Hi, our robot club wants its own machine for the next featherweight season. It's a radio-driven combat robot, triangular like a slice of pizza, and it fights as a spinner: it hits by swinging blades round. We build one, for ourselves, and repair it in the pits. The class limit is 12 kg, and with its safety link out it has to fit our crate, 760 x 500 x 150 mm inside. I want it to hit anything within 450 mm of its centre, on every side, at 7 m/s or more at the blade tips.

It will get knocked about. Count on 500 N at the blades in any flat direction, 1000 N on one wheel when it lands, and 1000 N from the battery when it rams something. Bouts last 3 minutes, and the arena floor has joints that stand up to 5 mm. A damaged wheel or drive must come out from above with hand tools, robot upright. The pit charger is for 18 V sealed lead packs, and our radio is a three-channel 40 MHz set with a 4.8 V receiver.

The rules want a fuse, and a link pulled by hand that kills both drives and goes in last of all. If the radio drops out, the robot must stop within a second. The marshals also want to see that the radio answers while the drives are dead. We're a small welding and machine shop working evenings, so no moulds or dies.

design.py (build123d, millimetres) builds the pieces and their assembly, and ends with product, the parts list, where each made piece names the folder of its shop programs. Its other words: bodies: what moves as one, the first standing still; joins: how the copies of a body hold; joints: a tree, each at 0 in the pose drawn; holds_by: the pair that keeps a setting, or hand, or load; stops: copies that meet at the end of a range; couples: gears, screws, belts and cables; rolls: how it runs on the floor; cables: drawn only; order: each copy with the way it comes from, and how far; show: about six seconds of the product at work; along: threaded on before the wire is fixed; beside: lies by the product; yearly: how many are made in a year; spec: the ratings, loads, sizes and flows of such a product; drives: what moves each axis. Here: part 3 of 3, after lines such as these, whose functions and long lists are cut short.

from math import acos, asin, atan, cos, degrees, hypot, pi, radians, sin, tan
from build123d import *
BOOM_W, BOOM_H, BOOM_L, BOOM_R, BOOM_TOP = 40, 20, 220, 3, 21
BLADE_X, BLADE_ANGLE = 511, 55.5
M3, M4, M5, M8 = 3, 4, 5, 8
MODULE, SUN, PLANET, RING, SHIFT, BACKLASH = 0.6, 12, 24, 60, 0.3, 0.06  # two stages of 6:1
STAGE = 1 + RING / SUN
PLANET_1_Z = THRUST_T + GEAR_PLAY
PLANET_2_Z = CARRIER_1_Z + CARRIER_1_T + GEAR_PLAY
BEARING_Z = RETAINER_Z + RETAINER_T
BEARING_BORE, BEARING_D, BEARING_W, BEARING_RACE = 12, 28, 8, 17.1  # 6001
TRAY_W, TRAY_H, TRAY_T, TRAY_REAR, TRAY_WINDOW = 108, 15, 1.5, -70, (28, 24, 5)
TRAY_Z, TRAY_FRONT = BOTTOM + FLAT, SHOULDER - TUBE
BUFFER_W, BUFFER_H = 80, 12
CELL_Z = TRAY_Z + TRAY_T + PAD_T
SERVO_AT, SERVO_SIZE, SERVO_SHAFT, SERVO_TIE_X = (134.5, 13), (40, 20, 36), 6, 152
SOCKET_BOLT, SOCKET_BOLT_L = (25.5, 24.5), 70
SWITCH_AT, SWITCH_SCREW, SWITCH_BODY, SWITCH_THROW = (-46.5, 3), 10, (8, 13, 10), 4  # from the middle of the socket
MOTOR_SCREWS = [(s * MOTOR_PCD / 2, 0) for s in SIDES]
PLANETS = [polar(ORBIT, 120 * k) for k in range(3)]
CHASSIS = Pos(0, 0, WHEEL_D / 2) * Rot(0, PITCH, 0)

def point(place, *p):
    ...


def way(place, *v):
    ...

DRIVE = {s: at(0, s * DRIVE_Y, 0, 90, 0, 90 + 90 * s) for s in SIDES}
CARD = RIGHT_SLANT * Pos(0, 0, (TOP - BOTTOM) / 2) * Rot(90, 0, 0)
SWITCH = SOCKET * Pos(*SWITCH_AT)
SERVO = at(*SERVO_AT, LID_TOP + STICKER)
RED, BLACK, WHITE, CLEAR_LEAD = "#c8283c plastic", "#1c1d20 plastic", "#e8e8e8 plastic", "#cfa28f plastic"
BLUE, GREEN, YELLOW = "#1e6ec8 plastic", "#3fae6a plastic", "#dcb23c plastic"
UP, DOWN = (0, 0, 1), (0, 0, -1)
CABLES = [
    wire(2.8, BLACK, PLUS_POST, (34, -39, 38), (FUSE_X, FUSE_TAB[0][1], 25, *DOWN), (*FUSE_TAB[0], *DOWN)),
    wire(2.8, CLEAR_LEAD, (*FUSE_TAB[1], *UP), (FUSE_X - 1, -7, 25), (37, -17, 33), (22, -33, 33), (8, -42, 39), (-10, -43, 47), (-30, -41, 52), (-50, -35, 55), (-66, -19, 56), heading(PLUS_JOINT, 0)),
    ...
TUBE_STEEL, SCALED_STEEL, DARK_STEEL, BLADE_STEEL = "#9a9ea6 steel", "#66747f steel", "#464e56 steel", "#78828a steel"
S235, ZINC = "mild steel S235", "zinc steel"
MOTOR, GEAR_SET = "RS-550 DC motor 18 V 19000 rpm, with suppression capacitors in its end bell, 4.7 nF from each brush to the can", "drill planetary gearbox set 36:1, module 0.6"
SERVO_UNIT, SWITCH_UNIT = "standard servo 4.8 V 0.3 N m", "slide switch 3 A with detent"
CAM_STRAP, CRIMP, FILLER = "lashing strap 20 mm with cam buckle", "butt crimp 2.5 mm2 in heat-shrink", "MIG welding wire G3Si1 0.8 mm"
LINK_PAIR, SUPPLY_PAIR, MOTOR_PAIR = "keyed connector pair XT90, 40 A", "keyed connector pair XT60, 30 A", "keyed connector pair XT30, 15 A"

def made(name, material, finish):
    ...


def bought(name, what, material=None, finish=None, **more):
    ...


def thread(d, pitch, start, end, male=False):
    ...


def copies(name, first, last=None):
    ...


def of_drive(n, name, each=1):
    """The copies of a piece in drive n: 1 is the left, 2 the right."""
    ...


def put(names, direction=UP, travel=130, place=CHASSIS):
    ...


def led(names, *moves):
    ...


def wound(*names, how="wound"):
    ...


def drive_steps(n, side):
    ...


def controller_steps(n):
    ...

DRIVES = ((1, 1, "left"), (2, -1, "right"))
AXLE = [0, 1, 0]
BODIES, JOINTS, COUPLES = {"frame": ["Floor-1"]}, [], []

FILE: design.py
for n, side, name in DRIVES:
    centre = point(DRIVE[side], 0, 0, BEARING_Z + BEARING_W)
    BODIES[f"{name} wheel"] = [copy for piece, each in (("Wheel shaft", 1), ("Pilot bush", 1), ("Second carrier", 1), ("Bearing inner", 2), ("Key", 1), ("Wheel hub", 1), ("Axle washer", 1), ("Axle nut", 1),
                                                        ("Wheel centre", 1), ("Tyre", 1), ("Wheel washer", 4), ("Wheel screw", 4)) for copy in of_drive(n, piece, each)]
    BODIES[f"{name} carrier"], BODIES[f"{name} rotor"] = [f"First carrier-{n}"], [f"Motor rotor-{n}", f"Pinion-{n}"]
    JOINTS += [{"name": f"{name} {part}", "type": "hinge", "on": "frame", "moves": f"{name} {part}", "at": centre, "axis": AXLE} for part in ("wheel", "carrier", "rotor")]
    for piece, carrier, z, sun, sun_body in (("Second planet", "wheel", PLANET_2_Z, "First carrier", "carrier"), ("First planet", "carrier", PLANET_1_Z, "Pinion", "rotor")):
        for k, (copy, (x, y)) in enumerate(zip(of_drive(n, piece, 3), PLANETS), 1):
            body = f"{name} {piece.lower()} {k}"
            BODIES[body] = [copy]
            JOINTS.append({"name": body, "type": "hinge", "on": f"{name} {carrier}", "moves": body, "at": point(DRIVE[side], x, y, z + 2), "axis": AXLE})
            COUPLES.append({"follows": body, "drive": f"{name} {carrier}", "ratio": -RING / PLANET, "between": [copy, f"Ring gear-{n}"], "planet": True})
        COUPLES.append({"follows": f"{name} {sun_body}", "drive": f"{name} {carrier}", "ratio": STAGE, "between": [f"{sun}-{n}", copy], "planet": True})

product = {
    "name": "Pizzabot, a spin-and-strike combat robot",
    "yearly": 1,
    "pieces": {
        **made("Bottom bar", S235, SCALED_STEEL), **made("Top bar", S235, SCALED_STEEL), **made("Side flat", S235, SCALED_STEEL), **made("Cross angle", S235, SCALED_STEEL),
        **made("Left slant angle", S235, BLADE_STEEL), **made("Right slant angle", S235, BLADE_STEEL), **made("Post", S235, DARK_STEEL), **made("Side rail", S235, TUBE_STEEL),
        **made("Cross tube", S235, TUBE_STEEL), **made("Slant rail", S235, TUBE_STEEL), **made("Nose plate", S235, BLADE_STEEL), **made("Boom", S235, DARK_STEEL),
        **made("Lower blade", S235, BLADE_STEEL), **made("Upper blade", S235, BLADE_STEEL), **made("Floor", "ABS", "#131417 plastic"),
        **made("Bar rib", S235, SCALED_STEEL), **made("Battery tray", S235, DARK_STEEL), **made("Battery stop", S235, DARK_STEEL),
        **made("Front buffer", "rubber", "black rubber"), **made("Rear buffer", "rubber", "black rubber"),
        **made("Nose skid", "acetal (POM)", "#242528 plastic"), **made("Bracket gusset", S235, DARK_STEEL), **made("Motor spacer", "aluminium 6061-T6", "aluminium"),
        **made("Drive bearer", S235, DARK_STEEL), **made("Motor bracket", S235, BLADE_STEEL), **made("Gear housing", "aluminium 6061-T6", "aluminium"), **made("Wheel shaft", "alloy steel 42CrMo4", "steel"),
        **made("Wheel hub", "aluminium 6061-T6", "aluminium"), **made("Wheel centre", "acetal (POM)", "#242528 plastic"),
        **made("Thrust washer", "stainless steel 304", "stainless steel"), **made("Bearing retainer", "stainless steel 304", "stainless steel"),
        **made("Battery pad", "rubber", "black rubber"), **made("Cell link", "copper", "copper"), **made("Row link", "copper", "copper"), **made("Pack cap", "PC", "#34383e plastic"),
        **made("Controller base", "aluminium 6061-T6", "black anodised aluminium"), **made("Controller cover", "PA12", "#1f2023 plastic"), **made("Controller board", "FR4", "green plastic"),

        **made("Radio box", "PETG", "#2a2c30 plastic"), **made("Radio lid", "PC", "#34383e plastic"), **made("Pack pad", "foam", "black foam"), **made("Switch shelf", "PC", "clear"),
        **made("Socket stand", "PETG", "#1a1b1e plastic"), **made("Socket clamp", "PETG", "#1a1b1e plastic"), **made("Aerial card", "card", "#9a9a96 card"),
        **bought("Motor stator", MOTOR, "steel", ZINC, grams=165, threads=[thread(M3, 0.5, (x, y, 0), (x, y, -3)) for x, y in MOTOR_SCREWS]),
        **bought("Motor rotor", MOTOR, "steel", "copper", grams=85),
        **bought("Ring gear", GEAR_SET, "sintered steel", "steel"), **bought("Pinion", GEAR_SET, "sintered steel", "steel"),
        **bought("First planet", GEAR_SET, "sintered steel", "steel"), **bought("Second planet", GEAR_SET, "sintered steel", "steel"),
        **bought("First carrier", GEAR_SET, "sintered steel", "steel"), **bought("Second carrier", GEAR_SET, "sintered steel", "steel"),
        **bought("Bearing outer", "BEARING 6001"), **bought("Bearing inner", "BEARING 6001"), **bought("Key", "parallel key DIN 6885 A 4x4x14", "steel", "steel"),
        **bought("Pilot bush", "sintered bronze bush ISO 2795 3x5x4", "bronze", "bronze"), **bought("Tyre", "solid rubber castor tyre 125 x 35", "rubber", "#303338 rubber"),
        **bought("Black motor tape", "insulating tape", "PVC", BLACK, flexible=True), **bought("Grey motor tape", "cloth tape", "PVC", "#85888a plastic", flexible=True),
        **bought("Cell", "sealed lead cell D 2 V 2.5 Ah", "lead", "#d5dade plastic", grams=178), **bought("Pack wrap", "insulating tape", "PVC", "#141517 plastic", flexible=True),
        **bought("Battery strap", CAM_STRAP, "fabric", "#23807f fabric"), **bought("Strap turn", CAM_STRAP, "fabric", "#23807f fabric"), **bought("Strap end", CAM_STRAP, "fabric", "#23807f fabric"),
        **bought("Buckle", CAM_STRAP, "zinc", ZINC), **bought("Fuse holder", "in-line blade fuse holder with fuse 30 A", "PA6", BLACK, grams=14),
        **bought("Boom bead", FILLER, "steel", DARK_STEEL), **bought("Blade bead", FILLER, "steel", TUBE_STEEL), **bought("Crotch bead", FILLER, "steel", TUBE_STEEL),
        **bought("Gap pad", "thermal gap pad 1 mm, 3 W/mK, self-adhesive", "silicone", "grey rubber"),
        **bought("Supply plug", SUPPLY_PAIR, "PA6", BLACK, grams=3), **bought("Supply socket", SUPPLY_PAIR, "PA6", BLACK, grams=4),
        **bought("Motor plug", MOTOR_PAIR, "PA6", BLACK, grams=1), **bought("Motor socket", MOTOR_PAIR, "PA6", BLACK, grams=1),
        **bought("Controller tie", "cable tie 4.8 x 250", "PA6", "#cfd62e plastic", flexible=True), **bought("Radio tie", "cable tie 7.6 x 300", "PA6", "#9db2c2 plastic", flexible=True),
        **bought("Servo tie", "cable tie 3.6 x 140", "PA6", "#2c6ea8 plastic", flexible=True), **bought("Coil tie", "cable tie 3.6 x 100", "PA6", "#d0d6da plastic", flexible=True),
        **bought("Black connector", CRIMP, "copper", BLACK, grams=2), **bought("White connector", CRIMP, "copper", WHITE, grams=2), **bought("Red connector", CRIMP, "copper", RED, grams=2),
        **bought("Branch splice", "soldered splice in glue-lined heat-shrink 12/4", "copper", BLACK, grams=2),
        **bought("Charging spade", "insulated receptacle 6.3 mm", "PVC", "#33363a plastic", grams=2),
        **bought("Receiver pack", "NiMH battery 4.8 V 1.3 Ah, four AA cells with PTC fuse", "PVC", "#2c6a48 plastic", grams=105), **bought("Foam tape", "double-sided foam tape 1 mm", "foam", "black foam"),
        **bought("Receiver", "radio receiver 40 MHz 4.8 V, 3 channels", "ABS", "#2b2d31 plastic", grams=24), **bought("Crystal", "receiver crystal 40 MHz", "ABS", WHITE, grams=1),
        **bought("Servo plug", "servo plug, 3 poles 2.54 mm", "PA6", BLACK),
        **bought("Servo", SERVO_UNIT, "ABS", "#2b2d31 plastic", grams=36), **bought("Servo shaft", SERVO_UNIT, "PA6", WHITE, grams=1),
        **bought("Servo horn", "servo horn, four arms", "PA6", "#3a3f46 plastic"),
        **bought("Link socket", LINK_PAIR, "PA6", YELLOW, grams=8),
        **bought("Switch", SWITCH_UNIT, "PA6", "#34363a plastic", grams=4), **bought("Switch slider", SWITCH_UNIT, "PA6", BLACK),
        **bought("Link plug", LINK_PAIR, "PA6", YELLOW, grams=7),
        **bought("Card tape", "cloth tape", "PVC", "#85878a plastic", flexible=True), **bought("Nose tape", "cloth tape", "PVC", "#85878a plastic", flexible=True),
        **bought("Tube tape", "cloth tape", "PVC", "#aab8c8 plastic", flexible=True), **bought("Aerial tape", "cloth tape", "PVC", "#74736e plastic", flexible=True),
        **bought("Floor screw", "ISO10642 M3x8", finish=ZINC), **bought("Floor bolt", "ISO10642 M4x16", finish=ZINC), **bought("Floor nut", "ISO10511 M4"),
        **bought("Drive bolt", "ISO4762 M5x8"), **bought("Skid bolt", "ISO10642 M4x20", finish=ZINC), **bought("Skid washer", "ISO7089 M4"), **bought("Skid nut", "ISO10511 M4"),
        **bought("Motor screw", "ISO10642 M3x8"), **bought("Housing screw", "ISO4762 M4x12", finish=ZINC), **bought("Dowel", "ISO2338 3x8"), **bought("Ring set screw", "ISO4026 M5x6"),
        **bought("Axle washer", "heavy washer DIN 7349 M8", "steel", ZINC), **bought("Axle nut", "ISO7040 M8"), **bought("Wheel washer", "ISO7089 M4"), **bought("Wheel screw", "ISO7380 M4x12", finish=ZINC),
        **bought("Case screw", "TAPPING 2.9x16"), **bought("Box bolt", "ISO10642 M3x35", finish=ZINC), **bought("Box washer", "ISO7089 M3"), **bought("Box nut", "ISO10511 M3"),
        **bought("Horn screw", "TAPPING 2.2x6.5"),
        **bought("Socket bolt", "countersunk socket screw M4 x 70, fully threaded", "steel", ZINC, threads=[thread(M4, 0.7, (0, 0, -2.5), (0, 0, -SOCKET_BOLT_L), True)]),
        **bought("Socket nut", "ISO4032 M4"), **bought("Socket lock nut", "ISO10511 M4"), **bought("Socket washer", "ISO7089 M4"),
        **bought("Switch screw", "ISO7045 M2x8"), **bought("Switch nut", "ISO4032 M2"),
    },
    "bodies": {**BODIES, "horn": ["Servo shaft-1", "Servo horn-1", "Horn screw-1"], "slider": ["Switch slider-1"]},
    "joins": [
        # The blades are welded on: the whole robot is the spinner. All welds are MIG, ground flush on top of the frame; the beads inside it are left off
        *[[a, b, "weld"] for n, hand in ((1, "Left"), (2, "Right")) for a, b in (
            ("Bottom bar-1", f"Side flat-{n}"), ("Cross angle-1", f"Side flat-{n}"), (f"{hand} slant angle-1", f"Side flat-{n}"), (f"Post-{2 * n - 1}", "Bottom bar-1"),
            (f"Post-{2 * n}", f"Side flat-{n}"), (f"Post-{2 * n}", f"{hand} slant angle-1"), (f"Side rail-{n}", f"Post-{2 * n - 1}"), (f"Side rail-{n}", f"Post-{2 * n}"),
            ("Cross tube-1", f"Side rail-{n}"), (f"Slant rail-{n}", f"Side rail-{n}"), ("Top bar-1", f"Side rail-{n}"), ("Nose plate-1", f"Slant rail-{n}"),
            ("Nose plate-1", f"{hand} slant angle-1"), (f"Drive bearer-{n}", "Bottom bar-1"), (f"Drive bearer-{n}", "Cross angle-1"), (f"Bar rib-{n}", "Bottom bar-1"))],
        ["Boom-1", "Nose plate-1", "weld"], ["Lower blade-1", "Boom-1", "weld"], ["Upper blade-1", "Lower blade-1", "weld"],
        ["Boom bead-1", "Boom-1", "weld"], ["Crotch bead-1", "Boom-1", "weld"], *[[copy, "Lower blade-1", "weld"] for copy in copies("Blade bead", 1, 2)],
        *[["Battery tray-1", other, "weld"] for other in ("Bottom bar-1", "Cross angle-1", "Battery stop-1")], ["Battery stop-1", "Bottom bar-1", "weld"],
        *[join for n in (1, 2) for join in (
            [f"Pinion-{n}", f"Motor rotor-{n}", "press"], [f"Pilot bush-{n}", f"Wheel shaft-{n}", "press"],
            [f"Tyre-{n}", f"Wheel centre-{n}", "press"],  # stretched on by 2.5%, and drawn at its free size
            *[[copy, f"Gear housing-{n}", "press"] for copy in of_drive(n, "Dowel", 2)],
            *[[copy, f"Motor bracket-{n}", "weld"] for copy in of_drive(n, "Bracket gusset", 2)], [f"Gap pad-{n}", f"Controller base-{n}", "glue"],
            *[[copy, f"Wheel shaft-{n}", "press"] for copy in of_drive(n, "Bearing inner", 2)],
            [f"Controller tie-{n}", f"Controller cover-{n}", "tie"], [f"Controller tie-{n}", "Floor-1", "tie"],
            [f"Tube tape-{n}", "Cross tube-1", "glue"], [f"Foam tape-{n}", "Radio lid-1", "glue"])],
        *[[tape, under, "glue"] for tape in ("Card tape-1", "Nose tape-1") for under in ("Aerial card-1", "Slant rail-2", "Right slant angle-1")], ["Nose tape-1", "Nose plate-1", "glue"],
        *[[copy, "Aerial card-1", "glue"] for copy in copies("Aerial tape", 1, 4)],
        ["Black motor tape-1", "Motor stator-1", "glue"], ["Grey motor tape-1", "Motor stator-2", "glue"],
        *[[f"Cell link-{2 * row + k}", f"Cell-{3 * row + k + far}", "solder"] for row in range(3) for k in (1, 2) for far in (0, 1)],
        *[[f"Row link-{k}", f"Cell-{cell}", "solder"] for k, cell in ((1, 3), (1, 6), (2, 4), (2, 7))],
        *[["Pack wrap-1", f"Cell-{k}", "glue"] for k in (1, 3, 7, 9)], ["Pack wrap-1", "Pack cap-1", "glue"], ["Foam tape-3", "Pack wrap-1", "glue"], ["Fuse holder-1", "Foam tape-3", "glue"],
        ["Battery pad-1", "Battery tray-1", "glue"], ["Front buffer-1", "Cross angle-1", "glue"], ["Rear buffer-1", "Battery stop-1", "glue"],
        ["Battery strap-1", "Pack wrap-1", "tie"], ["Battery strap-1", "Battery tray-1", "tie"],
        ["Strap turn-1", "Top bar-1", "tie"], ["Strap turn-1", "Cross tube-1", "tie"], ["Strap end-1", "Strap turn-1", "tie"],
        ["Pack pad-1", "Radio lid-1", "glue"], ["Receiver-1", "Foam tape-1", "glue"], ["Servo-1", "Foam tape-2", "glue"], ["Radio tie-1", "Receiver-1", "tie"], ["Servo tie-1", "Servo-1", "tie"],
        # Crystal and plugs are pushed onto sprung contacts, and the horn onto a spline
        ["Crystal-1", "Receiver-1", "press"], *[[copy, "Receiver-1", "press"] for copy in copies("Servo plug", 1, 4)], ["Servo horn-1", "Servo shaft-1", "press"],
        # Keyed plugs, connectors, splices and charging spades are soldered or crimped to their leads, and hang on these alone
    ],
    "joints": [
        *JOINTS,
        # Nothing is linked to the horn: it only shows that the radio answers
        {"name": "servo", "type": "hinge", "on": "frame", "moves": "horn", "at": point(SERVO, 0, 0, SERVO_SIZE[2]), "axis": way(CHASSIS, *UP), "range": [-45, 45]},
        {"name": "radio switch", "type": "slide", "on": "frame", "moves": "slider", "at": point(SWITCH, 0, 0, 0), "axis": AXLE, "range": [0, SWITCH_THROW],
         "holds_by": ["Switch slider-1", "Switch-1"]},
    ],
    "stops": [{"joint": "radio switch", "at": end, "between": ["Switch slider-1", "Switch-1"]} for end in (0, SWITCH_THROW)],
    "couples": COUPLES,
    # 0.009 N m an ampere, less 1 A idle, through 36:1 at 80%: 1.4 N m at 6.5 A, 3.6 N m at 15 A; 19000 rpm gives 528 rpm, 3.4 m/s unloaded.
    # The tyre slips at about 1.7 N m. With a wheel jammed or braking, its controller holds the current to 15 A for 2 s, and to 8 A from then on.
    "drives": [*[{"joint": f"{name} wheel", "by": [f"Motor stator-{n}", f"Motor rotor-{n}"], "rated": 1.4, "peak": 3.6, "speed": 3160} for n, _, name in DRIVES],
               {"joint": "servo", "by": ["Servo-1", "Servo shaft-1"], "rated": 0.1, "peak": 0.3, "speed": 300}],
    "rolls": {"along": [1, 0, 0], "wheels": [[f"{name} wheel", f"Tyre-{n}"] for n, _, name in DRIVES]},
    "beside": ["Link plug-1"],
    "cables": CABLES,
    # Screws in tapped metal and the M2 nuts are locked with a lacquer that is safe on plastics; the axle nuts get 8 N m, and the drive bolts 6.
    # Each gear set gets 3 g of lithium grease NLGI 2 on its teeth, planet pins and pilot, before the thrust washer goes in.
    # The ring set screws get 0.3 N m: they only keep the rings from rattling. For a new tyre the drive is unplugged and lifted out, after four bolts from above.
    # The leads go in with their connectors, before the ties and tapes that hold them are closed
    "order": [
        {"put": ["Bottom bar-1"]}, put(copies("Bar rib", 1, 2), DOWN, 30), put(copies("Side flat", 1, 2)), put("Cross angle-1"), put(copies("Drive bearer", 1, 2)), put("Battery tray-1"), put("Battery stop-1"),
        put(["Left slant angle-1", "Right slant angle-1"]), put(copies("Post", 1, 4)),
        put(copies("Side rail", 1, 2)), put("Cross tube-1"), put(copies("Slant rail", 1, 2)), put("Top bar-1"), put("Nose plate-1", (1, 0, 0), 60), put("Boom-1", (1, 0, 0), 30),
        put("Boom bead-1", (1, 0, 0), BOOM_L + 10), put("Lower blade-1"), put("Crotch bead-1"), put("Upper blade-1"), put(copies("Blade bead", 1, 2)),
        put("Floor-1", DOWN, 40), put(copies("Floor screw", 1, 4) + copies("Floor bolt", 1, 4), DOWN, 30),
        led(["Floor nut-1", "Floor nut-3"], (0, 0, 20), (20, 0, 0), (0, 0, 100)), led("Floor nut-2", (0, 0, 20), (0, -30, 0), (0, 0, 100)), led("Floor nut-4", (0, 0, 20), (0, 30, 0), (0, 0, 100)),
        put("Nose skid-1", DOWN, 30), put("Skid bolt-1", DOWN, 30), put("Skid washer-1"), put("Skid nut-1"),
        *drive_steps(1, 1), *drive_steps(2, -1), wound("Black motor tape-1", "Grey motor tape-1"),
        *controller_steps(1), *controller_steps(2),
        {"group": "radio deck", "steps": [{"put": ["Radio lid-1"]}, put(copies("Foam tape", 1, 2)), put("Receiver-1"), put("Crystal-1", (0, -1, 0), 40),
                                          put(copies("Servo plug", 1, 4), (-1, 0, 0), 40), put(["Servo-1", "Servo shaft-1"]), wound("Servo tie-1", how="tied"),
                                          put("Servo horn-1"), put("Horn screw-1"), put("Pack pad-1", DOWN, 30)]},
        put("Radio box-1"), put("Receiver pack-1"), put("@radio deck"), put(copies("Box bolt", 1, 3), DOWN, 50), put(copies("Box washer", 1, 3)),
        put(copies("Box nut", 1, 3)), wound("Radio tie-1", how="tied"),
        {"group": "shelf", "steps": [{"put": ["Switch shelf-1"]}, put(["Switch-1", "Switch slider-1"]), put(copies("Switch screw", 1, 2)), put(copies("Switch nut", 1, 2), DOWN, 30)]},
        put(copies("Socket bolt", 1, 2), DOWN, 110), put("Socket stand-1"), put(copies("Socket washer", 1, 2)), put(copies("Socket lock nut", 1, 2)), put(copies("Socket nut", 1, 2)), put("@shelf"),
        put("Link socket-1"), put("Socket clamp-1"), put(copies("Socket washer", 3, 4)), put(copies("Socket lock nut", 3, 4)),
        {"group": "battery", "steps": [{"put": ["Cell-1"]}, *map(put, copies("Cell", 2, 9)), put(copies("Cell link", 1, 6) + copies("Row link", 1, 2)), put("Pack cap-1"), wound("Pack wrap-1"),
                                       put("Foam tape-3", (1, 0, 0), 30), put("Fuse holder-1", (1, 0, 0), 30)]},
        put("Battery pad-1"), led("Front buffer-1", (-10, 0, 0), (0, 0, 130)), led("Rear buffer-1", (10, 0, 0), (0, 0, 130)), put("@battery"),
        put("Buckle-1"), wound("Battery strap-1", how="threaded"), wound("Strap turn-1", how="tied"), wound("Strap end-1", how="tied"),
        put(copies("Black connector", 1, 4) + copies("White connector", 1, 4)),
        put("Black connector-5"), put(copies("Red connector", 1, 2)), put(copies("Branch splice", 1, 2)), put(copies("Charging spade", 1, 2)),
        *[put([f"Supply socket-{k}", f"Supply plug-{k}"]) for k in (3, 2)], led(["Supply socket-1", "Supply plug-1"], (20, 0, 0), (0, 0, 130)),
        *[led([f"Motor socket-{k}", f"Motor plug-{k}"], (-12, 0, 0), (0, 0, 130)) for k in (1, 2)],
        wound("Coil tie-1", how="tied"), wound(*copies("Tube tape", 1, 2)), put("Aerial card-1", UP, 60, CARD), put(["Card tape-1", "Nose tape-1", *copies("Aerial tape", 1, 4)], UP, 60, CARD),
        put("Link plug-1"),
    ],
    "show": [{"move": {"radio switch": SWITCH_THROW, "servo": 45}, "seconds": 0.6}, {"move": {"servo": -45}, "seconds": 0.6}, {"move": {"servo": 0, "roll": 450}, "seconds": 1.6},
             {"move": {"roll": -150}, "seconds": 1.8}, {"move": {"roll": 600}, "seconds": 1.4}],
    "spec": {"grams": 8200, "volts": 18,
             "loads": [*[{"joint": f"{name} wheel", "newton_metres": 3.6} for _, _, name in DRIVES],
                       {"on": "Boom-1", "newtons": 500, "way": [0, -1, 0], "at": point(CHASSIS, BLADE_X, 0, BOOM_TOP)},  # a strike, estimated
                       {"on": "Drive bearer-1", "newtons": 1000, "way": [0, 0, -1]},  # a wheel's share of a drop from 100 mm, estimated
                       *[{"on": stop, "newtons": 1000, "way": [sense, 0, 0], "at": point(CHASSIS, x, 0, CELL_Z + BUFFER_H / 2)}  # the battery in a ram, estimated
                         for stop, sense, x in (("Cross angle-1", 1, TRAY_FRONT), ("Battery stop-1", -1, TRAY_REAR))]]},
}
